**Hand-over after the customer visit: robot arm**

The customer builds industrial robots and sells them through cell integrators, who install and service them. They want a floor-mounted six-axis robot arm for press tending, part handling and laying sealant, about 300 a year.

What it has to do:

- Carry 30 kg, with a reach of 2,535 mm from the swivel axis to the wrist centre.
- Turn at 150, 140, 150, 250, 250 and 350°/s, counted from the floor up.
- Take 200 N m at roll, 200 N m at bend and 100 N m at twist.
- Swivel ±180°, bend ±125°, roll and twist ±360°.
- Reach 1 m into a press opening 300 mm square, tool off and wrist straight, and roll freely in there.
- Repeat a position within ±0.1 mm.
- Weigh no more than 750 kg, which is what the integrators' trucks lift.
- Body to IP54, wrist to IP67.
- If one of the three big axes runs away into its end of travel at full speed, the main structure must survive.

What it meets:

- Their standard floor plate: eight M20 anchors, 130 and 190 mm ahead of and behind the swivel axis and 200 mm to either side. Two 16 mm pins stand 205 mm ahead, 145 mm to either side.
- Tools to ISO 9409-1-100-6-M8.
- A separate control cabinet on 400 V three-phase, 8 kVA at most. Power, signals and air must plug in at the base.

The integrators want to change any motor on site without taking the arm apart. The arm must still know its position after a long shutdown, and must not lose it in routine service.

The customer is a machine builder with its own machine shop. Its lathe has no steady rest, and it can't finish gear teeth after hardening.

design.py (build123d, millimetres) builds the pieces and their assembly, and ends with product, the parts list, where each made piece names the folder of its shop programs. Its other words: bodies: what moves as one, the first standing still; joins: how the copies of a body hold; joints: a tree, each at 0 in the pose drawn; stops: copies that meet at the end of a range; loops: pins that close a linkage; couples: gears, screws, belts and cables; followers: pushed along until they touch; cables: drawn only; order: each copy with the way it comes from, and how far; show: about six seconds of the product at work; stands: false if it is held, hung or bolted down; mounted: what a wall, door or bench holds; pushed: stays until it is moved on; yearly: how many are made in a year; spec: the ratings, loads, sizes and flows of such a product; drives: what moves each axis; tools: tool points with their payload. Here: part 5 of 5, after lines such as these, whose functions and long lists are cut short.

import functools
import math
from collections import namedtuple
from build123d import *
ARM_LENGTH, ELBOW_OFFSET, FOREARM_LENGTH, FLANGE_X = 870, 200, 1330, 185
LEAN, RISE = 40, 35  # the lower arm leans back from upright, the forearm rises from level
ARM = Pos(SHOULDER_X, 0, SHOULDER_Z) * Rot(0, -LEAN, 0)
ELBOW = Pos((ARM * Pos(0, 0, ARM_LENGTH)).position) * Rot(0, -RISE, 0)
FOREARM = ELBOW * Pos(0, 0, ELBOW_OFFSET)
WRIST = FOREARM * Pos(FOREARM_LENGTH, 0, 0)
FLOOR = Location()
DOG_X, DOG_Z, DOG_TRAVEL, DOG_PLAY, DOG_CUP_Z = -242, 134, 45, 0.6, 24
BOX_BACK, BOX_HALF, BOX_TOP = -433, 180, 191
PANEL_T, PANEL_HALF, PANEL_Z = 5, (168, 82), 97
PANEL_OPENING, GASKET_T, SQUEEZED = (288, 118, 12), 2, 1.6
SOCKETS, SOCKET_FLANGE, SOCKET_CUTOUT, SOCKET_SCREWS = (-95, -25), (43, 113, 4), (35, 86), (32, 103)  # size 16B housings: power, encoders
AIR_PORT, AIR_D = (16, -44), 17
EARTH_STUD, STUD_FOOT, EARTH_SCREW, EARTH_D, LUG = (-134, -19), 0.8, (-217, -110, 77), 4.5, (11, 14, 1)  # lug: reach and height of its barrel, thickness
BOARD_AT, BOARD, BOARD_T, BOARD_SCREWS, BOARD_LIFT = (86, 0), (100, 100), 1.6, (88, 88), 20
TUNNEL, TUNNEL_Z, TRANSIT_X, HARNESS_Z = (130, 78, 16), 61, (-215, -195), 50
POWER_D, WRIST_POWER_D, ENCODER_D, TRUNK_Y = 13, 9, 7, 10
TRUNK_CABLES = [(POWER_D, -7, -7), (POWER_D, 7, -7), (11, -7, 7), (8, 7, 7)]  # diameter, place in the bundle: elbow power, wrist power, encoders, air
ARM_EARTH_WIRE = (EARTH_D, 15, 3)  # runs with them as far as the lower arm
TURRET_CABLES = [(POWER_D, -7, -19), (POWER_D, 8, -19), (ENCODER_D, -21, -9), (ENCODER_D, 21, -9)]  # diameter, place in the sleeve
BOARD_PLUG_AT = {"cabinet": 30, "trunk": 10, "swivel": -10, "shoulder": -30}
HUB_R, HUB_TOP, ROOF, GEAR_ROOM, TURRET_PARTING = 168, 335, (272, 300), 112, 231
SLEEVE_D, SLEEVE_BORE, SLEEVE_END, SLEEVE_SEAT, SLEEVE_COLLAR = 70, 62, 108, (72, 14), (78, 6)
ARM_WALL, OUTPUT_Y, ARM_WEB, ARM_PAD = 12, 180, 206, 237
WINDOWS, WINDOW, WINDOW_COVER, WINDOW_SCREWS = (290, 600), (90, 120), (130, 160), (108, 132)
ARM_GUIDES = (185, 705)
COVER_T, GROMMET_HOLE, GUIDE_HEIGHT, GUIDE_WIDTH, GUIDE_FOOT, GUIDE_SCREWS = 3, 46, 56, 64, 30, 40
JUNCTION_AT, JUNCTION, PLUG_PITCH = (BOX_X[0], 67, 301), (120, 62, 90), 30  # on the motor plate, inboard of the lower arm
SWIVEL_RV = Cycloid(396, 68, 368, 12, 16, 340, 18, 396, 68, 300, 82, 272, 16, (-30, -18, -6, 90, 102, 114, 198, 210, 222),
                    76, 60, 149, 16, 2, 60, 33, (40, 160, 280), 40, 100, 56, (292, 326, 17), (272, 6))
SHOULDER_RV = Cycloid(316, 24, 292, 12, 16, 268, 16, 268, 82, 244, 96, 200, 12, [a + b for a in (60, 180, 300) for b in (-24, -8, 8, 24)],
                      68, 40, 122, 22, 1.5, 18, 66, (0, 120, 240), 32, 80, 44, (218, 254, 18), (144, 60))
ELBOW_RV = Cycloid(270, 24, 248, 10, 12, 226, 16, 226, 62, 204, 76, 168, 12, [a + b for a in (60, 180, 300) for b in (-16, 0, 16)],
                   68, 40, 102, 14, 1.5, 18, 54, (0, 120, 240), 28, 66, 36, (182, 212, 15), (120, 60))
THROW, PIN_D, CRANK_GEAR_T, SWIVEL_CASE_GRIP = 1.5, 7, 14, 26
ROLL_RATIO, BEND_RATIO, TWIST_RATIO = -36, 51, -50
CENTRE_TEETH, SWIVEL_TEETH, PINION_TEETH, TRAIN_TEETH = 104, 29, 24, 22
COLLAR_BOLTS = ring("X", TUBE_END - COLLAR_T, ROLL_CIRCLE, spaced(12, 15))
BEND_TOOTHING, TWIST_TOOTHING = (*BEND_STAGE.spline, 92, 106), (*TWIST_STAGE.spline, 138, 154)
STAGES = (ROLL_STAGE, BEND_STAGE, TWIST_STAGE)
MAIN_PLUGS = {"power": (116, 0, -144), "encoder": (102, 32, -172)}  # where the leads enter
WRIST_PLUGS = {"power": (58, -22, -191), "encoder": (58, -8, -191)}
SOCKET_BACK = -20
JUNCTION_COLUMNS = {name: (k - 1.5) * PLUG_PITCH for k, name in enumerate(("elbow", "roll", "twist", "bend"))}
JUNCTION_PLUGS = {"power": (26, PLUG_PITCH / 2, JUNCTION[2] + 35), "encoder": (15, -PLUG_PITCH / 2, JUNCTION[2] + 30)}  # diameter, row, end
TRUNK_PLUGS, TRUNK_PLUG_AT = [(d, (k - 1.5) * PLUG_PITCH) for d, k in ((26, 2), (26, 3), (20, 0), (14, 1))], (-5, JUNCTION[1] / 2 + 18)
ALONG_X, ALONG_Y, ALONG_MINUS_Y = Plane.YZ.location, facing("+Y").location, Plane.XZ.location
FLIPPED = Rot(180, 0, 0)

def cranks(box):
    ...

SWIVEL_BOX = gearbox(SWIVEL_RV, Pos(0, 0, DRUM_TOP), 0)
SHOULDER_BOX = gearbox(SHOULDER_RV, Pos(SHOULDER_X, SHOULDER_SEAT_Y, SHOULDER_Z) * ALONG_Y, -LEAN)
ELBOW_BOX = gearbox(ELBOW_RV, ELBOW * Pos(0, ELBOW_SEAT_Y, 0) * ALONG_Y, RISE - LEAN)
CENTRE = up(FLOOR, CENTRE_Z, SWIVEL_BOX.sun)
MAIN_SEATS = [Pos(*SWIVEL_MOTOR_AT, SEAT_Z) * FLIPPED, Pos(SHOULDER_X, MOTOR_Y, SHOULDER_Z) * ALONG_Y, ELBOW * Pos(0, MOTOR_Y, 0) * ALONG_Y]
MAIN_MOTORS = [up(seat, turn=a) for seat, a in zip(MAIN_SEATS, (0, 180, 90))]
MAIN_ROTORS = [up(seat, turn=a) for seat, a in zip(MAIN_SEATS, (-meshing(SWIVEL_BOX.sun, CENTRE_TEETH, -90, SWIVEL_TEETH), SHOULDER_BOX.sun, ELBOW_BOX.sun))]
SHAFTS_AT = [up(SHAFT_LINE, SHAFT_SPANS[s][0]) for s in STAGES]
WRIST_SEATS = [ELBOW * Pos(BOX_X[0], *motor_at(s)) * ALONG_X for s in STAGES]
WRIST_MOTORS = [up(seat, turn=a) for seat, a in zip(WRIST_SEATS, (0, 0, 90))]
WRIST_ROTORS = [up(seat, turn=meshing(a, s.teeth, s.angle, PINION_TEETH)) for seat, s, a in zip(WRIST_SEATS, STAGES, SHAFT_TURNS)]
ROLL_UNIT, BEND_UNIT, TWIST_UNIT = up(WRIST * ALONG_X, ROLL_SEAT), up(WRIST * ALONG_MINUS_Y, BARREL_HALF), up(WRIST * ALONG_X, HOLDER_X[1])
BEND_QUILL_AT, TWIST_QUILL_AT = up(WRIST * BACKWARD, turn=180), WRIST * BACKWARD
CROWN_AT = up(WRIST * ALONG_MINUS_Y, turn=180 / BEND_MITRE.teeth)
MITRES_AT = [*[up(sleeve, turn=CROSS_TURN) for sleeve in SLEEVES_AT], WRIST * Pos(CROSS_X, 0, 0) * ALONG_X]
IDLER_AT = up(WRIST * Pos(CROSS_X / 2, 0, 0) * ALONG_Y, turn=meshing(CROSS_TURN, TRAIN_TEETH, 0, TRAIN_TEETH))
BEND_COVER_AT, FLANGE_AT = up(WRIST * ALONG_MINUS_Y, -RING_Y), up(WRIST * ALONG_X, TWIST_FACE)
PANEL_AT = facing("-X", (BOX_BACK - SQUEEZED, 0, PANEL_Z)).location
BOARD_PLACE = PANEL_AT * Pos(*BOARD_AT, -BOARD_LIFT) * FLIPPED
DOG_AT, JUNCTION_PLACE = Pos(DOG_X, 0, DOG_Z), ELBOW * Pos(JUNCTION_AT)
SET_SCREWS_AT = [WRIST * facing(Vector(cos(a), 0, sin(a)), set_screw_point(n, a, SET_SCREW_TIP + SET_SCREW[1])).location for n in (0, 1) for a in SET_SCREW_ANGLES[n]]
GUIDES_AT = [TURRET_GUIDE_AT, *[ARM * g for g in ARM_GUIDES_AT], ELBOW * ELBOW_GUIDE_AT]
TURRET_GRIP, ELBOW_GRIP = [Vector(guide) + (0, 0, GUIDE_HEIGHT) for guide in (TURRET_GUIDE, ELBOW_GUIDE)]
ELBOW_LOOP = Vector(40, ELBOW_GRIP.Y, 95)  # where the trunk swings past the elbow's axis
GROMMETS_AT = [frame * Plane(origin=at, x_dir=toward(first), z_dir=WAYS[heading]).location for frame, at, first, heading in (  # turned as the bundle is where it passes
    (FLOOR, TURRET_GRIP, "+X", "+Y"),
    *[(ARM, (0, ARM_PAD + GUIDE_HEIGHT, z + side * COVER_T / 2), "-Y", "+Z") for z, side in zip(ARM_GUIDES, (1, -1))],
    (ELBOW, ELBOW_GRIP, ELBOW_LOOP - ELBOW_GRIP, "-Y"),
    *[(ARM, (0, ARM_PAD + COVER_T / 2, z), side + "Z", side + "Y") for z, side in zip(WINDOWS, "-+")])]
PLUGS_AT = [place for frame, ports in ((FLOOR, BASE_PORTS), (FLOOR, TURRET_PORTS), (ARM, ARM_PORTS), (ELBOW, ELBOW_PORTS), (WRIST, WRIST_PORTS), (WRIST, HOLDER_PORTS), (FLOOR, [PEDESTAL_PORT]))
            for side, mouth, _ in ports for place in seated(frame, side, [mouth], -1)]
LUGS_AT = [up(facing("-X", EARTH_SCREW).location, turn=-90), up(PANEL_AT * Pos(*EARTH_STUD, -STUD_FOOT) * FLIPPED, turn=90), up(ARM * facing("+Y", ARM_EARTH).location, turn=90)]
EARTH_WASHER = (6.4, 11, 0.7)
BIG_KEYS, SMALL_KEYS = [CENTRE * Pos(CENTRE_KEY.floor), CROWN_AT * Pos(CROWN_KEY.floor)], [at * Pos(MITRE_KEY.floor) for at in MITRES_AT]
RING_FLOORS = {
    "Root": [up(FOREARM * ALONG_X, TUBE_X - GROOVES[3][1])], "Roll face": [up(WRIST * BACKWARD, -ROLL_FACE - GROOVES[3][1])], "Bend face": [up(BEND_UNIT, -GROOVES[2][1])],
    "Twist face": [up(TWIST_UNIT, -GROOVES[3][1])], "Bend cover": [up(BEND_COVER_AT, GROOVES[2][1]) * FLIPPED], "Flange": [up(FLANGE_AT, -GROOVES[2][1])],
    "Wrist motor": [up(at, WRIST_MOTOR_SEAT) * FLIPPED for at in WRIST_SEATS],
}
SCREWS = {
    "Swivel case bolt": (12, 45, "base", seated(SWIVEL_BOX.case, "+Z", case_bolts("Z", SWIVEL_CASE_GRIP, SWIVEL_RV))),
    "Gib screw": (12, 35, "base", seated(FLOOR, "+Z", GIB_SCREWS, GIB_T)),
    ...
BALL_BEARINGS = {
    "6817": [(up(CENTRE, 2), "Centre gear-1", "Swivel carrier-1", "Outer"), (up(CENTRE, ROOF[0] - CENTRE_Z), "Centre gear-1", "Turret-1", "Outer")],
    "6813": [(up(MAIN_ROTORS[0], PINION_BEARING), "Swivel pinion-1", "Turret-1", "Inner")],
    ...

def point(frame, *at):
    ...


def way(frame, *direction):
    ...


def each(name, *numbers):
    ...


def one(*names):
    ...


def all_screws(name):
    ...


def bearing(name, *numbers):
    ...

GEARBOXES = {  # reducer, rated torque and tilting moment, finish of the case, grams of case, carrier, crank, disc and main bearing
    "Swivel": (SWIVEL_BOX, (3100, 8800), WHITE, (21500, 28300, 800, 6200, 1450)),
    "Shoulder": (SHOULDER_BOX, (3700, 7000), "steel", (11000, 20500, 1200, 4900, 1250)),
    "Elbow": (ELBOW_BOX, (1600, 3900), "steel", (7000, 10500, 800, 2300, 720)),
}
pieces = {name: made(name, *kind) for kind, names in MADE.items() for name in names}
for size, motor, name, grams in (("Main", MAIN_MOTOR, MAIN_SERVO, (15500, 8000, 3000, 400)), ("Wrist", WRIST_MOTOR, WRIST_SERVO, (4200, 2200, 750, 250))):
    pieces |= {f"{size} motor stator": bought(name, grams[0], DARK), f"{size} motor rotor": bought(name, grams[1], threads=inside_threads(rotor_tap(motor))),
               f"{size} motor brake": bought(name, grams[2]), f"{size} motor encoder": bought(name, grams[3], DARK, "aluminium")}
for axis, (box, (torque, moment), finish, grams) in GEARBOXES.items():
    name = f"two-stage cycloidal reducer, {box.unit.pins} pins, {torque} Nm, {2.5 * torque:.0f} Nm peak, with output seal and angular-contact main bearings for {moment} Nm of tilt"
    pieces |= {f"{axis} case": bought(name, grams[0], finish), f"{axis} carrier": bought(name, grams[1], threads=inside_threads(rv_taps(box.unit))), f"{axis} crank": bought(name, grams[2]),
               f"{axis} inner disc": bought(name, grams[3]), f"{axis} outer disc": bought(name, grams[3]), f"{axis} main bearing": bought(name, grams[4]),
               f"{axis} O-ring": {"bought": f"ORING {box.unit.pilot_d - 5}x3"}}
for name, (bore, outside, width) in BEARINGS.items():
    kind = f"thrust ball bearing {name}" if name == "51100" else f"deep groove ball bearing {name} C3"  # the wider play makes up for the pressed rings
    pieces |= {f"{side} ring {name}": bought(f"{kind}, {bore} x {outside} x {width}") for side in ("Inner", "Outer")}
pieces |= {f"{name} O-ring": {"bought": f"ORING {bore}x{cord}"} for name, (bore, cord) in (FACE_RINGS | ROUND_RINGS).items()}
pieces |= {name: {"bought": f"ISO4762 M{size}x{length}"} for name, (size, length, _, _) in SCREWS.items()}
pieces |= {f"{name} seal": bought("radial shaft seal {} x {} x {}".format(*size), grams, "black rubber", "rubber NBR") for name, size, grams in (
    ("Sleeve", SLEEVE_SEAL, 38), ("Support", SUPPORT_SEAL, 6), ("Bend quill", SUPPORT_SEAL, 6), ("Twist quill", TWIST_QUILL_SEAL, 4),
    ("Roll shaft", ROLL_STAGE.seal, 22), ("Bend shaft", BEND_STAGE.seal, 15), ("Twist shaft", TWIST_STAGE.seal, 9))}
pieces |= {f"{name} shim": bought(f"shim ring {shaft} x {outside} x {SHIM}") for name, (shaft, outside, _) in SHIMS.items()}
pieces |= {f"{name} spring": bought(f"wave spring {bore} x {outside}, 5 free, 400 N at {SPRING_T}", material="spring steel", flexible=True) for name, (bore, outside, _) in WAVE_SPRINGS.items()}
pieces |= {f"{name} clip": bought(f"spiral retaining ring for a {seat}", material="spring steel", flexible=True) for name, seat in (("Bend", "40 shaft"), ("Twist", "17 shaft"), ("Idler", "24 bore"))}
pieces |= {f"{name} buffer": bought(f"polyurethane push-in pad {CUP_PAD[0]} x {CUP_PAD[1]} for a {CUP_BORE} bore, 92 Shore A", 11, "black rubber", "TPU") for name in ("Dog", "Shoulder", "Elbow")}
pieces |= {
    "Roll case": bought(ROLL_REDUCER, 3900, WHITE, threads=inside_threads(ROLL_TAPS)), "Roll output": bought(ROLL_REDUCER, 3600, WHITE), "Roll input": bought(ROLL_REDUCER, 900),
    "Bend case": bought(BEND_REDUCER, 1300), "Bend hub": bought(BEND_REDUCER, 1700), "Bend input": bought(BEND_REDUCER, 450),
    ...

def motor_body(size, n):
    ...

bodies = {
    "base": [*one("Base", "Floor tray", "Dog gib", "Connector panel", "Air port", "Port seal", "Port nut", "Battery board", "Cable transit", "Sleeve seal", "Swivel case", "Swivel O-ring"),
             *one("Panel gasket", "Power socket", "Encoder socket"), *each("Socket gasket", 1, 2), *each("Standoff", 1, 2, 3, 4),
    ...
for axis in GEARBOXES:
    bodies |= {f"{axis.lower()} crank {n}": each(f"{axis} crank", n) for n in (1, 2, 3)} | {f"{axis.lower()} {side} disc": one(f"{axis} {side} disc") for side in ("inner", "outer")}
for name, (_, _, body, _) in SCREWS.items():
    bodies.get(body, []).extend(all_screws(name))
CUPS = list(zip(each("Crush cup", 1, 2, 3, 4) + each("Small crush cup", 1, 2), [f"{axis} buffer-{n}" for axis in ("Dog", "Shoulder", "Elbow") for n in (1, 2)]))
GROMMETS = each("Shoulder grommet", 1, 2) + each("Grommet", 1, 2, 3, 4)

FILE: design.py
# Flange sealant lies on the faces of the three main reducers' outputs, round each bolt, and under the motor plate. Thread sealant closes the bolts that reach a gear room
# (shoulder and wrist motors, tube, the heads of the input gears' screws), the socket, hatch and set screws and the plugs. Every screw on a turning piece, the idler's and the cups'
# are set with thread locker, the idler pin with retaining compound. None of these is drawn or listed
joins = [
    *[[copy, "Base-1", "press"] for copy in one("Sleeve seal", "Cable transit")],
    *[[copy, "Connector panel-1", "press"] for copy in each("Standoff", 1, 2, 3, 4)],  # self-clinching: their heads aren't drawn
    ["Earth stud-1", "Connector panel-1", "weld"],
    *[[copy, "Elbow housing-1", "press"] for copy in (*each("Plate dowel", 1, 2), "Input seal-3")], *[[copy, "Turret-1", "press"] for copy in (*each("Input seal", 1, 2), "Cable sleeve-1")],
    *[[pad, cup, "press"] for cup, pad in CUPS], ["Socket cap-1", "Twist socket-1", "press"],
    ["Centre wheel-1", "Centre gear-1", "press"],  # the wheel is shrunk on warm
    *[[f"{axis} {end}-1", f"{axis} shaft-1", "weld"] for axis, front in (("Roll", "spline"), ("Bend", "socket"), ("Twist", "socket")) for end in ("wheel", front)],
    *[[f"{seal} seal-1", f"{seat}-1", "press"] for seal, seat in (("Roll shaft", "Forearm tube"), ("Bend shaft", "Roll wheel"), ("Twist shaft", "Bend wheel"),
                                                                  ("Bend quill", "Quill spacer"), ("Twist quill", "Bend quill"))],
    *[[f"{clip} clip-1", f"{seat}-1", "snap"] for clip, seat in (("Bend", "Bend quill"), ("Twist", "Twist quill"), ("Idler", "Idler gear"))],
    *[[copy, "Wrist holder-1", "press"] for copy in one("Idler pin", "Support seal")],
    *[[f"Link dowel-{n}", f"{axis} carrier-1", "press"] for n, axis in enumerate(GEARBOXES, 1)],
    *[[f"Wrist dowel-{n}", seat, "press"] for n, seat in enumerate(one("Forearm tube", "Roll output", "Bend hub", "Twist output"), 1)],
    *[[copy, "Cable sleeve-1", "press"] for copy in one("Sleeve grommet", "Edge bush")],
    *[[copy, holder, "press"] for copy, holder in zip(GROMMETS, each("Cable guide", 1, 2, 3, 4) + each("Window cover", 1, 2))],
]
for name, rows in BALL_BEARINGS.items():
    for n, (_, *seats, sliding) in enumerate(rows, 1):
        for copy, seat in zip(bearing(name, n), seats):
            next(group for group in bodies.values() if seat in group).append(copy)
            if not (sliding and copy.startswith(sliding)):
                joins.append([copy, seat, "press"])


def hinge(name, on, frame, moves=None, **more):
    """A hinge about the Z of a frame."""
    return {"name": name, "type": "hinge", "on": on, "moves": moves or name, "at": point(frame), "axis": way(frame), **more}


def couple(follows, drive, ratio, follower, driver, **more):
    return {"follows": follows, "drive": drive, "ratio": ratio, "between": [follower, driver], **more}


def others(axis):
    """The axes that their motors hold still while this one runs; none of them has to move first"""
    return {name: 0 for name in ("swivel", "shoulder", "elbow", "roll", "bend", "twist") if name != axis}


SHOULDER_RANGE, ELBOW_RANGE = [a - 90 - LEAN for a in (-65, 170)], [a + LEAN - RISE for a in (-80, 180)]
joints = [
    hinge("swivel", "base", SWIVEL_BOX.case, "turret", range=[-180, 180]),
    hinge("shoulder", "turret", SHOULDER_BOX.case * FLIPPED, "lower arm", range=SHOULDER_RANGE),
    hinge("elbow", "lower arm", ELBOW_BOX.case * FLIPPED, "forearm", range=ELBOW_RANGE),
    hinge("roll", "forearm", ROLL_UNIT, "wrist body", range=[-360, 360], after=others("roll")),
    hinge("bend", "wrist body", WRIST * ALONG_MINUS_Y, "wrist holder", range=[-125, 125], after=others("bend")),
    hinge("twist", "wrist holder", FLANGE_AT, "flange", range=[-360, 360], after=others("twist")),
    {"name": "dog", "type": "slide", "on": "base", "moves": "dog", "at": point(DOG_AT), "axis": [0, 1, 0], "range": [-DOG_TRAVEL, DOG_TRAVEL]},
    hinge("centre gear", "turret", CENTRE), hinge("swivel rotor", "turret", MAIN_ROTORS[0]), hinge("shoulder rotor", "turret", MAIN_ROTORS[1]), hinge("elbow rotor", "forearm", MAIN_ROTORS[2]),
    *[hinge(f"{axis} shaft", "forearm", at) for axis, at in zip(("roll", "bend", "twist"), SHAFTS_AT)],
    *[hinge(f"{axis} rotor", "forearm", at) for axis, at in zip(("roll", "bend", "twist"), WRIST_ROTORS)],
    hinge("bend crown", "wrist body", CROWN_AT), hinge("bend quill", "wrist body", BEND_QUILL_AT), hinge("twist quill", "wrist body", TWIST_QUILL_AT),
    hinge("first cross shaft", "wrist body", MITRES_AT[0]), hinge("first train gear", "wrist holder", MITRES_AT[0]), hinge("idler", "wrist holder", IDLER_AT),
    hinge("second cross shaft", "wrist holder", MITRES_AT[1]), hinge("twist input", "wrist holder", MITRES_AT[2]),
]
couples = []
for (axis, (box, *_)), on, driver, sense in zip(GEARBOXES.items(), ("turret", "lower arm", "lower arm"), ("carrier", "carrier", "case"), (1, -1, 1)):
    name = axis.lower()
    joints += [hinge(f"{name} crank {n}", on, at) for n, at in enumerate(cranks(box), 1)]
    joints += [hinge(f"{name} {side} disc", f"{name} crank 1", cranks(box)[0] * Pos(throw, 0, 0)) for side, throw in (("inner", THROW), ("outer", -THROW))]
    couples += [couple(f"{name} {side} disc", name, sense * box.unit.pins, f"{axis} {side} disc-1", f"{axis} {driver}-1", unit=True) for side in ("inner", "outer")]
    couples += [couple(f"{name} crank {n}", f"{name} inner disc", -1, f"{axis} crank-{n}", f"{axis} inner disc-1", unit=True) for n in (1, 2, 3)]
couples += [
    couple("centre gear", "swivel crank 1", -SWIVEL_RV.crank / SWIVEL_RV.sun, "Centre gear-1", "Swivel crank-1"),
    couple("swivel rotor", "centre gear", CENTRE_TEETH / SWIVEL_TEETH, "Swivel pinion-1", "Centre wheel-1"),
    couple("shoulder rotor", "shoulder crank 1", -SHOULDER_RV.crank / SHOULDER_RV.sun - 1 / SHOULDER_RV.pins, "Input gear-1", "Shoulder crank-1"),
    couple("elbow rotor", "elbow crank 1", -ELBOW_RV.crank / ELBOW_RV.sun - 1 / ELBOW_RV.pins, "Input gear-2", "Elbow crank-1"),
    *[couple(f"{axis.lower()} rotor", f"{axis.lower()} shaft", -stage.teeth / PINION_TEETH, f"{axis} pinion-1", f"{axis} wheel-1") for axis, stage in zip(("Roll", "Bend", "Twist"), STAGES)],
    couple("roll shaft", "roll", ROLL_RATIO, "Roll input-1", "Roll output-1", unit=True),
    couple("bend crown", "bend", BEND_RATIO, "Bend input-1", "Bend case-1", unit=True),
    couple("bend quill", "bend crown", -1, "Bend quill-1", "Bend crown-1"),
    couple("twist input", "twist", TWIST_RATIO, "Twist input-1", "Twist output-1", unit=True),
    couple("second cross shaft", "twist input", -1, "Mitre shaft-2", "Mitre shaft-3"),
    couple("idler", "second cross shaft", -1, "Idler gear-1", "Train gear-2"),
    couple("first train gear", "idler", -1, "Train gear-1", "Idler gear-1"),
    couple("twist quill", "first cross shaft", -1, "Twist quill-1", "Mitre shaft-1"),
]
# These are no pins: each is a spline or key that ties two shafts which turn as one, but in different links
loops = [{"between": pair, "at": point(at), "axis": way(at)} for pair, at in (
    *[([f"{axis} quill", f"{axis} shaft"], frame * Pos(module * teeth / 2, 0, (a + b) / 2))
      for axis, frame, (module, teeth, a, b) in (("bend", BEND_QUILL_AT, BEND_TOOTHING), ("twist", TWIST_QUILL_AT, TWIST_TOOTHING))],
    (["first train gear", "first cross shaft"], SMALL_KEYS[0] * Pos(2, 0, 0)))]


def put(copies, frame=None, travel=60, sense=1):
    """A step of the assembly: the copies come from the side that the frame's Z points to."""
    return {"put": copies, **({"from": way(frame, 0, 0, sense), "travel": travel} if frame else {})}


def drive_in(name, travel=None):
    _, length, _, places = SCREWS[name]
    return put(all_screws(name), places[0], travel or length + 5)


def group(name, *steps):
    return {"group": name, "steps": list(steps)}


def reducer(axis, dowel):
    """Its dowel is pressed in on the bench, with a ring anvil under the carrier's far flange: the force runs through the carrier's posts, and past discs and bearings."""
    box = GEARBOXES[axis][0]
    parts = [*one(f"{axis} carrier", f"{axis} case", f"{axis} inner disc", f"{axis} outer disc"), *each(f"{axis} crank", 1, 2, 3), *each(f"{axis} main bearing", 1, 2)]
    return group(f"{axis} reducer", put(parts), put([dowel], box.case, 15), put(one(f"{axis} O-ring"), box.case, 15, -1))


def main_drive(n, gear):
    at = MAIN_SEATS[n - 1]
    return group(f"main drive {n}", put([*motor_body("Main", n), f"Main motor rotor-{n}"]), put([gear], at, 70), put([f"Input gear screw-{n}"], at, 115))


def wrist_drive(n, gear, *fixing):
    at = WRIST_SEATS[n - 1]
    return group(f"wrist drive {n}", put([*motor_body("Wrist", n), f"Wrist motor rotor-{n}"]), put([gear], at, 35), *[put([copy], at, 90) for copy in fixing])


def key_in(copy, keys):
    return put([copy], keys[int(copy[-1]) - 1] * Rot(0, 90, 0), 10)


def plug_in(n):
    return put([f"Grease plug-{n}"], PLUGS_AT[n - 1], 15)


def cups_on(*numbers):
    """Each cup is screwed down through its mouth, which its pad then closes."""
    return [put([copy], SCREWS["Cup screw"][3][n - 1], travel) for n in numbers for copy, travel in ((CUPS[n - 1][0], 10), (f"Cup screw-{n}", 75), (CUPS[n - 1][1], 10))]


def set_screws_in(*numbers):
    return [put([f"Set screw-{n}"], SET_SCREWS_AT[n - 1], 40) for n in numbers]


def ring_in(name, n=1):
    return put([f"{name} O-ring-{n}"], RING_FLOORS[name][n - 1], 25)


def cross_shaft(n):
    at = MITRES_AT[n - 1]
    return [group(f"mitre {n}", put([f"Mitre shaft-{n}"]), put([f"Mitre shim-{n}"], at, 50), put(bearing("6901", 2 * n - 1), at, 50)),
            group(f"cross shaft {n}", put([f"Cross sleeve-{n}"]), put([f"Cross sleeve O-ring-{n}"], at, 15, -1), put([f"@mitre {n}"], at, 50, -1), put([f"Bearing spacer-{n}"], at, 45),
                  put(bearing("6901", 2 * n), at, 25), key_in(f"Small key-{n}", SMALL_KEYS))]


def guide(n):
    return group(f"guide {n}", put([f"Cable guide-{n}"]), put([GROMMETS[n - 1]], GROMMETS_AT[n - 1], 10))


FORE, SIDE = WRIST * ALONG_X, WRIST * ALONG_Y
order = [
    put(one("Base")), plug_in(1), put(one("Sleeve seal"), FLOOR, 50),
    group("dog", put(one("Swivel dog")), *cups_on(1, 2)), put(["@dog"], FLOOR, 70), put(one("Dog gib"), FLOOR, 40), drive_in("Gib screw", 60),
    reducer("Swivel", "Link dowel-1"), put(["@Swivel reducer"], FLOOR, 60), drive_in("Swivel case bolt"),
    group("centre gear", put(one("Centre gear")), key_in("Big key-1", BIG_KEYS), put(one("Centre wheel"), FLOOR, 45), put(bearing("6817", 1), FLOOR, 20, -1), put(bearing("6817", 2), FLOOR, 20)),
    put(["@centre gear"], FLOOR, 45), put(one("Centre spring"), FLOOR, 10),
    group("turret", put(one("Turret")), put(one("Cable sleeve"), FLOOR, 230), put(bearing("6813", 1), FLOOR, 125)),  # both are pressed in on the bench, over a hollow anvil
    put(["@turret"], FLOOR, 200), drive_in("Turret bolt"), put(one("Edge bush"), FLOOR, 120, -1), *map(plug_in, (2, 3, 15)), *cups_on(3, 4),
    put(one("Input seal"), FLOOR, 20), main_drive(1, "Swivel pinion-1"), put(["@main drive 1"], FLOOR, 175), drive_in("Swivel motor bolt"),
    reducer("Shoulder", "Link dowel-2"), put(["@Shoulder reducer"], SIDE, 50), drive_in("Shoulder case bolt"),
    put(["Input seal-2"], SIDE, 40, -1), main_drive(2, "Input gear-1"), put(["@main drive 2"], SIDE, 280, -1), drive_in("Shoulder motor bolt"),
    put(one("Lower arm"), SIDE, 110), drive_in("Shoulder output bolt"),
    reducer("Elbow", "Link dowel-3"), main_drive(3, "Input gear-2"),
    group("elbow", put(one("Elbow housing")), put(["@Elbow reducer"], SIDE, 70), drive_in("Elbow case bolt"), put(["Input seal-3"], SIDE, 25, -1),
          put(each("Plate dowel", 1, 2), FORE, 12, -1), *map(plug_in, (6, 7, 8)), *cups_on(5, 6)),
    put(["@elbow"], SIDE, 90, -1), drive_in("Elbow output bolt"),
    ring_in("Root"),
    group("tube", put(one("Forearm tube")), put(one("Wrist dowel"), FORE, 10, -1), put(one("Roll shaft seal"), FORE, 30, -1), put(one("Shaft spring"), FORE, 20, -1)), put(["@tube"], FORE, 15), drive_in("Tube bolt"),
    group("roll shaft", put(one("Roll wheel")), put(one("Roll shaft"), FORE, 15), put(one("Roll spline"), FORE, 15), put(bearing("6912", 1), FORE, 900), put(one("Bend shaft seal"), FORE, 30, -1)),
    put(["@roll shaft"], FORE, 1000, -1),
    group("bend shaft", put(one("Bend wheel")), put(one("Bend shaft"), FORE, 15), put(one("Bend socket"), FORE, 15), put(bearing("6909", 1), FORE, 1070), put(one("Twist shaft seal"), FORE, 25, -1),
          put(one("Bend nose O-ring"), FORE, 45)),
    put(["@bend shaft"], FORE, 1140, -1),
    group("twist socket", put(one("Twist socket")), put(one("Socket cap"), FORE, 12, -1)),
    group("twist shaft", put(one("Twist wheel")), put(one("Twist shaft"), FORE, 15), put(["@twist socket"], FORE, 15), put(bearing("6906", 1), FORE, 1060), put(bearing("51100", 1), FORE, 10, -1)),
    put(["@twist shaft"], FORE, 1100, -1), put(one("Motor plate"), FORE, 20, -1), drive_in("Motor plate screw"),
    group("twist quill", put(one("Twist quill")), put(one("Twist shim"), FORE, 145, -1), put(bearing("6804", 1), FORE, 145, -1)),
    group("quills", put(one("Bend quill")), put(one("Bend shim"), FORE, 85, -1), put(bearing("6908", 1), FORE, 85, -1), put(bearing("6908", 2), FORE, 75, -1), put(one("Bend clip"), FORE, 60, -1),
          put(["@twist quill"], FORE, 155), put(bearing("6803", 1), FORE, 70, -1), put(one("Twist clip"), FORE, 65, -1), put(one("Twist quill seal"), FORE, 60, -1),
          put(one("Bend spline O-ring"), FORE, 90, -1), put(one("Twist spline O-ring"), FORE, 45, -1)),
    group("spacer", put(one("Quill spacer")), put(one("Bend quill seal"), FORE, 15), put(one("Spacer O-ring"), FORE, 20)),
    *cross_shaft(1), *cross_shaft(2),
    group("idler", put(one("Idler gear")), put(bearing("6901", 5), SIDE, 12), put(one("Idler clip"), SIDE, 8)),
    group("roll reducer", put(one("Roll output", "Roll case", "Roll input")), put(["Wrist dowel-2"], FORE, 10), put(one("Roll O-ring"), FORE, 10, -1)),
    group("crown", put(one("Bend crown")), put(one("Crown shim"), SIDE, 55, -1), key_in("Big key-2", BIG_KEYS)),
    group("bend reducer", put(one("Bend case", "Bend hub", "Bend input")), put(one("Bend O-ring"), SIDE, 15), put(["Wrist dowel-3"], SIDE, 10), put(["@crown"], SIDE, 55),
          put(["Big washer-3"], SIDE, 10, -1), drive_in("Crown screw")),
    group("twist mitre", put(["Mitre shaft-3"]), put(["Mitre shim-3"], FORE, 50), key_in("Small key-3", SMALL_KEYS)),
    group("twist reducer", put(one("Twist output", "Twist case", "Twist input")), put(["Wrist dowel-4"], FORE, 15),  # pressed from a bridge that is screwed to the output's own threads
          put(["@twist mitre"], FORE, 50, -1), put(["Small washer-3"], FORE, 15), put(["Mitre screw-3"], FORE, 25)),
    group("bend cover", put(one("Bend cover")), ring_in("Bend cover")),
    group("wrist", put(one("Wrist body")), plug_in(9), plug_in(10), put(["@quills"], FORE, 185, -1), put(["@spacer"], FORE, 135, -1),
          ring_in("Roll face"), put(["@roll reducer"], FORE, 15, -1), drive_in("Roll output bolt"), ring_in("Bend face"),
          put(one("Wrist holder"), FORE, 150), *map(plug_in, (11, 12, 13, 14)), put(["@bend reducer"], SIDE, 70, -1), drive_in("Bend hub bolt"),
          put(["@cross shaft 1"], SIDE, 75), *set_screws_in(1, 2), put(one("Support seal"), SIDE, 35), put(bearing("6808", 1), SIDE, 35), drive_in("Bend case bolt"),
          put(["@bend cover"], SIDE, 30, -1), drive_in("Bend cover screw"), put(["@cross shaft 2"], SIDE, 75), *set_screws_in(3, 4), put(one("Idler pin"), SIDE, 35),
          put(each("Train gear", 1, 2), SIDE, 30), put(["@idler"], SIDE, 25), put(each("Small washer", 1, 2, 4), SIDE, 15), put(each("Mitre screw", 1, 2), SIDE, 20), drive_in("Idler screw", 25),
          put(one("Gear gasket"), SIDE, 10), put(one("Gear cover"), SIDE, 10), drive_in("Gear cover screw"),
          ring_in("Twist face"), put(["@twist reducer"], FORE, 35), drive_in("Twist case bolt"), ring_in("Flange"), put(one("Tool flange"), FORE, 15), drive_in("Flange screw")),
    put(["@wrist"], FORE, 220),  # with the forearm upright and the wrist motors still off, so that each shaft turns freely into its spline
    *[{"put": [copy], "path": [way(FOREARM, -45, 0, 0), way(FOREARM, 0, y, z)]} for copy, (_, y, z) in zip(all_screws("Collar bolt"), COLLAR_BOLTS)],
    group("roll pinion", put(one("Roll pinion")), put(bearing("6903", 1), FORE, 10)),
    wrist_drive(1, "@roll pinion", "Roll pinion screw-1"), wrist_drive(2, "Bend pinion-1", "Big washer-1", "Pinion screw-1"), wrist_drive(3, "Twist pinion-1", "Big washer-2", "Pinion screw-2"),
    *[step for n in (1, 2, 3) for step in (ring_in("Wrist motor", n), put([f"@wrist drive {n}"], FORE, 110, -1))], drive_in("Wrist motor bolt"),
    put(one("Junction box"), ELBOW, 70), drive_in("Junction screw", 135), put(["@main drive 3"], SIDE, 300, -1), drive_in("Elbow motor bolt"),
    put(each("Grease plug", 4, 5), SIDE, 45), put(one("Shoulder cover", "Elbow cover"), SIDE, 10),
    *[step for n in (1, 2) for step in (group(f"window {n}", put([f"Window cover-{n}"]), put([f"Grommet-{n + 2}"], SIDE, 10)), put([f"@window {n}"], SIDE, 10))],
    *[step for n, at in enumerate(GUIDES_AT, 1) for step in (guide(n), put([f"@guide {n}"], at, 10))], drive_in("Turret guide screw"), drive_in("Arm cover screw"), drive_in("Elbow guide screw"),
    *[put([copy], SIDE, 15) for copy in ("Earth washer-3", "Earth lug-3", "Earth screw-2")],
    put(one("Sleeve grommet"), FLOOR, 25), {"put": one("Cable transit"), "path": [[-65, 0, 0], [0, 0, 16], [-200, 0, 0]]}, put(one("Floor tray"), FLOOR, 20, -1), drive_in("Tray screw"),
    *[put(one(name), PANEL_AT, 230) for name in ("Earth washer", "Earth lug", "Earth screw")],
    group("panel", put(one("Connector panel")), put(one("Earth stud"), PANEL_AT, 15, -1), put(each("Standoff", 1, 2, 3, 4), PANEL_AT, 30),
          *[put([copy], PANEL_AT, 15, -1) for copy in ("Earth washer-2", "Earth lug-2", "Earth nut-1")], put(each("Socket gasket", 1, 2), PANEL_AT, 10),
          put(one("Power socket", "Encoder socket"), PANEL_AT, 30), drive_in("Socket screw"),
          put(one("Port seal"), PANEL_AT, 10), put(one("Air port"), PANEL_AT, 25), put(one("Port nut"), PANEL_AT, 20, -1), put(one("Battery board"), PANEL_AT, 10, -1), drive_in("Board screw")),
    put(one("Panel gasket"), PANEL_AT, 10), put(["@panel"], PANEL_AT, 45), drive_in("Panel screw"),
    put(one("Hatch gasket"), PANEL_AT, 10), put(one("Battery hatch"), PANEL_AT, 10), drive_in("Hatch screw"),
]


def run(body, frame, corner_points, radius):
    """Points and directions of a way through corners, each of them rounded."""
    points = [(frame * Pos(c)).position for c in corner_points]
    ways = [(b - a).normalized() for a, b in zip(points, points[1:])]
    stations = [(body, points[0], ways[0])]
    for p, a, b in zip(points[1:], ways, ways[1:]):
        reach = radius * math.tan(math.radians(a.get_angle(b) / 2))
        stations += [(body, p - a * reach, a), (body, p + b * reach, b)]
    apart = [s for before, s in zip(stations, stations[1:]) if min((s[1] - before[1]).length, (s[1] - points[-1]).length) > 12]
    return [stations[0], *apart, (body, points[-1], ways[-1])]


def beside(stations, offset):
    """The same way, for a cable that lies at an offset from the middle of the bundle."""
    out, offset, before = [], Vector(offset), stations[0][2]
    for body, p, heading in stations:
        if before.cross(heading).length > 1e-6:
            offset = offset.rotate(Axis((0, 0, 0), before.cross(heading)), before.get_angle(heading))
        out.append((body, p + offset, heading))
        before = heading
    return out


def cable(d, stations, finish="black rubber"):
    return {"d": d, "finish": finish, "through": [[body, [round(v, 2) for v in p], [round(v, 4) for v in heading]] for body, p, heading in stations]}


# Under the deck the harness lies in a loose turn, which gives it a metre between its grips: the swivel twists it by 180 degrees a metre.
COIL = run("base", FLOOR, [(TRANSIT_X[1], 0, HARNESS_Z), *[(x, y, HARNESS_Z) for x, y in ((-130, 0), (-75, -125), (75, -125), (132, 0), (104, 125), (0, 125), (0, 0))], (0, 0, SLEEVE_END + 2)], 60)


def from_base(start, d, x, y):
    """From a plug behind the panel, by a service loop that lets the panel come 200 mm off, through the transit and up into the sleeve at x, y."""
    height = HARNESS_Z + y
    if d == POWER_D:
        loop = [(-369 - x, *start[1:]), (-369 - x, 112 + x, height), (-267 + x, 112 + x, height), (-267 + x, x, height)]
    else:
        front, side, back, level = LIGHT_LOOPS[x, y]
        loop = [(front, start[1], level), (front, side, level), (back, side, (level + height) / 2), (back, x, height)]
    return run("base", FLOOR, [start, *loop, (TRANSIT_X[0], x, height)], 3.3 * max(d, 7)) + beside(COIL, (0, x, y))


def plug(motor, plugs, kind, frame=FLOOR):
    return tuple((frame.inverse() * motor * Pos(plugs[kind])).position)


# Supply, from the cabinet through the two sockets in the panel
#   400 V three-phase, from six drives: 12 A rated and 35 A peak to each main motor (4 mm2), 3.3 A and 10 A to each wrist motor (1 mm2), each with its earth core
#   24 V, 5 A, from six brake outputs: one pair to each brake, in its motor's power cable. The stop circuit in the cabinet cuts the drives and these outputs
#   The power socket's 36 poles: nine of 40 A for the main motors, nine of 10 A for the wrist motors, twelve for the brakes, six spare
#   5 V, 1 A, fused, and one data pair to each encoder, by way of the battery board, which carries the screens on to the panel. Its two 3.6 V cells, behind diodes and a fuse, keep the turn counts
#   Earth: a wire each from the power socket to the base, the panel and the lower arm; turret and elbow housing through their motors' earth cores
#   Air, 6 bar, from the port in the panel to the outlet on the junction box
# Swivel and shoulder motors have cables of their own; the trunk (elbow power, wrist power, encoders, air) runs inside the lower arm to the junction box, and leads go on from there.
# The transit and the grommets grip them on both sides of each joint.
PANEL_BACK, BOARD_PLUGS = BOX_BACK - SQUEEZED - PANEL_T - SOCKET_BACK, {name: point(BOARD_PLACE, 0, v, BOARD_T + 3) for name, v in BOARD_PLUG_AT.items()}
GUIDE_Y, ARM_RUN_Y, LOOP_Y = ARM_PAD + GUIDE_HEIGHT, 183, 322
# The thin lines' service loops, by their place in the sleeve: front, side, back, height
LIGHT_LOOPS = {(-21, -9): (-338, -84, -258, 94), (21, -9): (-328, -104, -272, 82), (-7, 17): (-349, -112, -258, 107), (7, 17): (-354, -130, -272, 130), (15, 13): (-386, 138, -242, 115)}
TO_THE_ARM = [
    *run("turret", FLOOR, [(0, TRUNK_Y, ROOF[1]), (0, TRUNK_Y, TURRET_GRIP.Z), (0, 200, TURRET_GRIP.Z)], 49),
    *run("turret", FLOOR, [TURRET_GRIP, (0, LOOP_Y, TURRET_GRIP.Z), (345, LOOP_Y, TURRET_GRIP.Z), (345, LOOP_Y, TURRET_GRIP.Z + 62)], 60),
    *run("lower arm", ARM, [(0, GUIDE_Y, 150), (0, GUIDE_Y, ARM_GUIDES[0] + 10)], 0)]
TRUNK = [
    *TO_THE_ARM,
    *run("lower arm", ARM, [(0, GUIDE_Y, ARM_GUIDES[0] + 10), (0, GUIDE_Y, WINDOWS[0]), (0, ARM_RUN_Y, WINDOWS[0]), (0, ARM_RUN_Y, WINDOWS[1]), (0, GUIDE_Y, WINDOWS[1]), (0, GUIDE_Y, 760)], 55)[1:],
    *run("forearm", ELBOW, [(ELBOW_LOOP.X, GUIDE_Y, ELBOW_LOOP.Z), (ELBOW_GRIP.X, GUIDE_Y, ELBOW_GRIP.Z), ELBOW_GRIP - (0, 6, 0)], 70),
]
power_pin = lambda u, v: (PANEL_BACK, SOCKETS[0] + u, PANEL_Z + v)
TRUNK_STARTS = [power_pin(-7, 1), power_pin(7, 1), BOARD_PLUGS["trunk"], (PANEL_BACK, AIR_PORT[0], PANEL_Z - AIR_PORT[1])]
cables = []
for (d, x, y), start, (_, column), finish in zip(TRUNK_CABLES, TRUNK_STARTS, TRUNK_PLUGS, ["black rubber"] * 3 + ["blue plastic"]):
    end = ("forearm", Vector(point(JUNCTION_PLACE, TRUNK_PLUG_AT[0], column, TRUNK_PLUG_AT[1])), Vector(way(JUNCTION_PLACE, -1, 0, 0)))
    cables.append(cable(d, [*from_base(start, d, x, TRUNK_Y + y), *beside(TRUNK, (x, y, 0)), end], finish))
base_lug, panel_lug, arm_lug = [point(at, LUG[0], 0, EARTH_WASHER[2] + LUG[1]) for at in LUGS_AT]
_, x, y = ARM_EARTH_WIRE
lug_on_arm = point(ARM.inverse(), *arm_lug)
cables += [cable(EARTH_D, stations, "#9bb52a plastic") for stations in (
    run("base", FLOOR, [power_pin(-9, 18), (-392, *power_pin(-9, 18)[1:]), (-392, -145, 30), (-335, -145, 30), (-335, -145, 135), (-285, -143, base_lug[2]), base_lug], 17),
    run("base", FLOOR, [power_pin(-9, 32), (PANEL_BACK + 30, *power_pin(-9, 32)[1:]), (PANEL_BACK + 30, *panel_lug[1:]), panel_lug], 15),
    from_base(power_pin(9, 18), EARTH_D, x, TRUNK_Y + y) + beside(TO_THE_ARM, (x, y, 0))
    + run("lower arm", ARM, [(y, GUIDE_Y - x, ARM_GUIDES[0] + 10), (y, GUIDE_Y - x, 222), (lug_on_arm[0], GUIDE_Y - x, lug_on_arm[2]), lug_on_arm], 20)[1:])]
for (d, x, y), (start, motor, kind, route) in zip(TURRET_CABLES, (
        (power_pin(-7, -21), 0, "power", lambda p: [(x, y, 503), (p[0], y, 503), (p[0], p[1], 503)]),
        (power_pin(8, -21), 1, "power", lambda p: [(x, y, 440), (p[0], y, p[2])]),
        (BOARD_PLUGS["swivel"], 0, "encoder", lambda p: [(x, y, 484), (p[0], y, 484), (p[0], p[1], 484)]),
        (BOARD_PLUGS["shoulder"], 1, "encoder", lambda p: [(x, y, 420), (p[0], y + 4, p[2] - 50), (p[0], -60, p[2])]))):
    end = plug(MAIN_MOTORS[motor], MAIN_PLUGS, kind)
    cables.append(cable(d, from_base(start, d, x, y) + run("turret", FLOOR, [(x, y, ROOF[1]), *route(end), end], 3.8 * d)))
_, *cabinet = BOARD_PLUGS["cabinet"]
cables.append(cable(11, run("base", FLOOR, [(PANEL_BACK, SOCKETS[1], cabinet[1]), (-364, SOCKETS[1], cabinet[1]), (-364, *cabinet), BOARD_PLUGS["cabinet"]], 44)))
# The motors' leads stay inboard of the lower arm. Each route is worked out from the lead's two ends: a at the box, p at the motor.
for column, motor, plugs, routes in (
        ("elbow", MAIN_MOTORS[2], MAIN_PLUGS, [(POWER_D, lambda a, p: [(-130, a.Y, a.Z), (-130, -40, p[2]), (0, -40, p[2])]),
                                               (ENCODER_D, lambda a, p: [(-112, a.Y, a.Z), (-112, -75, p[2]), (p[0], -75, p[2])])]),
        ("roll", WRIST_MOTORS[0], WRIST_PLUGS, [(WRIST_POWER_D, lambda a, p: [(p[0], a.Y, a.Z), (p[0], a.Y, p[2])]),
                                                (ENCODER_D, lambda a, p: [(p[0] + 16, a.Y, a.Z), (p[0], 33, p[2])])]),
        ("bend", WRIST_MOTORS[1], WRIST_PLUGS, [(WRIST_POWER_D, lambda a, p: [(-125, a.Y, a.Z), (-125, 62, p[2]), (p[0], 62, p[2])]),
                                                (ENCODER_D, lambda a, p: [(-110, a.Y, a.Z), (-110, 45, p[2]), (p[0], 45, p[2])])]),
        ("twist", WRIST_MOTORS[2], WRIST_PLUGS, [(WRIST_POWER_D, lambda a, p: [(p[0], p[1], a.Z)]), (ENCODER_D, lambda a, p: [(p[0], p[1], a.Z)])])):
    for (kind, (_, row, length)), (d, route) in zip(JUNCTION_PLUGS.items(), routes):
        start, end = Vector(JUNCTION_AT) + (-length, JUNCTION_COLUMNS[column], row), plug(motor, plugs, kind, ELBOW)
        cables.append(cable(d, run("forearm", ELBOW, [start, *route(start, end), end], 3.5 * d)))

product = {
    "name": "HH030L six-axis industrial robot",
    "yearly": 300,
    "pieces": pieces, "bodies": bodies, "joins": joins, "joints": joints, "couples": couples, "loops": loops,
    "followers": [{"joint": "dog", "between": ["Swivel dog-1", "Turret-1"], "pushed": True}],
    "stops": [{"joint": "dog", "at": at, "between": [f"Dog buffer-{n}", "Base-1"]} for n, at in ((1, -DOG_TRAVEL), (2, DOG_TRAVEL))],
    "drives": [
        {"joint": "swivel", "by": ["Main motor stator-1", "Main motor rotor-1"], "rated": 2600, "peak": 6500, "speed": 150, "brake": True},
        {"joint": "shoulder", "by": ["Main motor stator-2", "Main motor rotor-2"], "rated": 3250, "peak": 8100, "speed": 140, "brake": True},
        {"joint": "elbow", "by": ["Main motor stator-3", "Main motor rotor-3"], "rated": 1600, "peak": 4000, "speed": 150, "brake": True},
        {"joint": "roll", "by": ["Wrist motor stator-1", "Wrist motor rotor-1"], "rated": 300, "peak": 750, "speed": 250, "brake": True},
        {"joint": "bend", "by": ["Wrist motor stator-2", "Wrist motor rotor-2"], "rated": 220, "peak": 500, "speed": 250, "brake": True, "with": "roll"},
        {"joint": "twist", "by": ["Wrist motor stator-3", "Wrist motor rotor-3"], "rated": 100, "peak": 250, "speed": 350, "brake": True, "with": "roll"},  # and with bend
    ],
    "tools": [{"on": "Tool flange-1", "at": point(WRIST, FLANGE_X, 0, 0), "payload_kg": 30}],
    "cables": cables, "order": order,
    "show": [
        {"move": {"swivel": -50, "shoulder": -75, "elbow": -5, "roll": 0, "bend": -45, "twist": 90}, "seconds": 1.6},
        {"move": {"swivel": -50, "shoulder": -40, "elbow": 15, "roll": 0, "bend": -70, "twist": 90}, "seconds": 0.8},
        {"move": {"swivel": 60, "shoulder": -55, "elbow": 25, "roll": 90, "bend": 60, "twist": -120}, "seconds": 1.6},
        {"move": {"swivel": 60, "shoulder": -70, "elbow": 30, "roll": 180, "bend": 85, "twist": -180}, "seconds": 0.8},
        {"move": {"swivel": 0, "shoulder": 0, "elbow": 0, "roll": 0, "bend": 0, "twist": 0}, "seconds": 1.4},
    ],
    "stands": False, "mounted": ["Base-1"],
    "spec": {"grams": 650000, "volts": 400, "watts": 8000, "mates": [["Tool flange-1", "PCD 100"]],
             "loads": [{"joint": axis, "newton_metres": moment} for axis, moment in (("roll", 200), ("bend", 200), ("twist", 100))],
             "ip": 54},  # the wrist is IP67
}
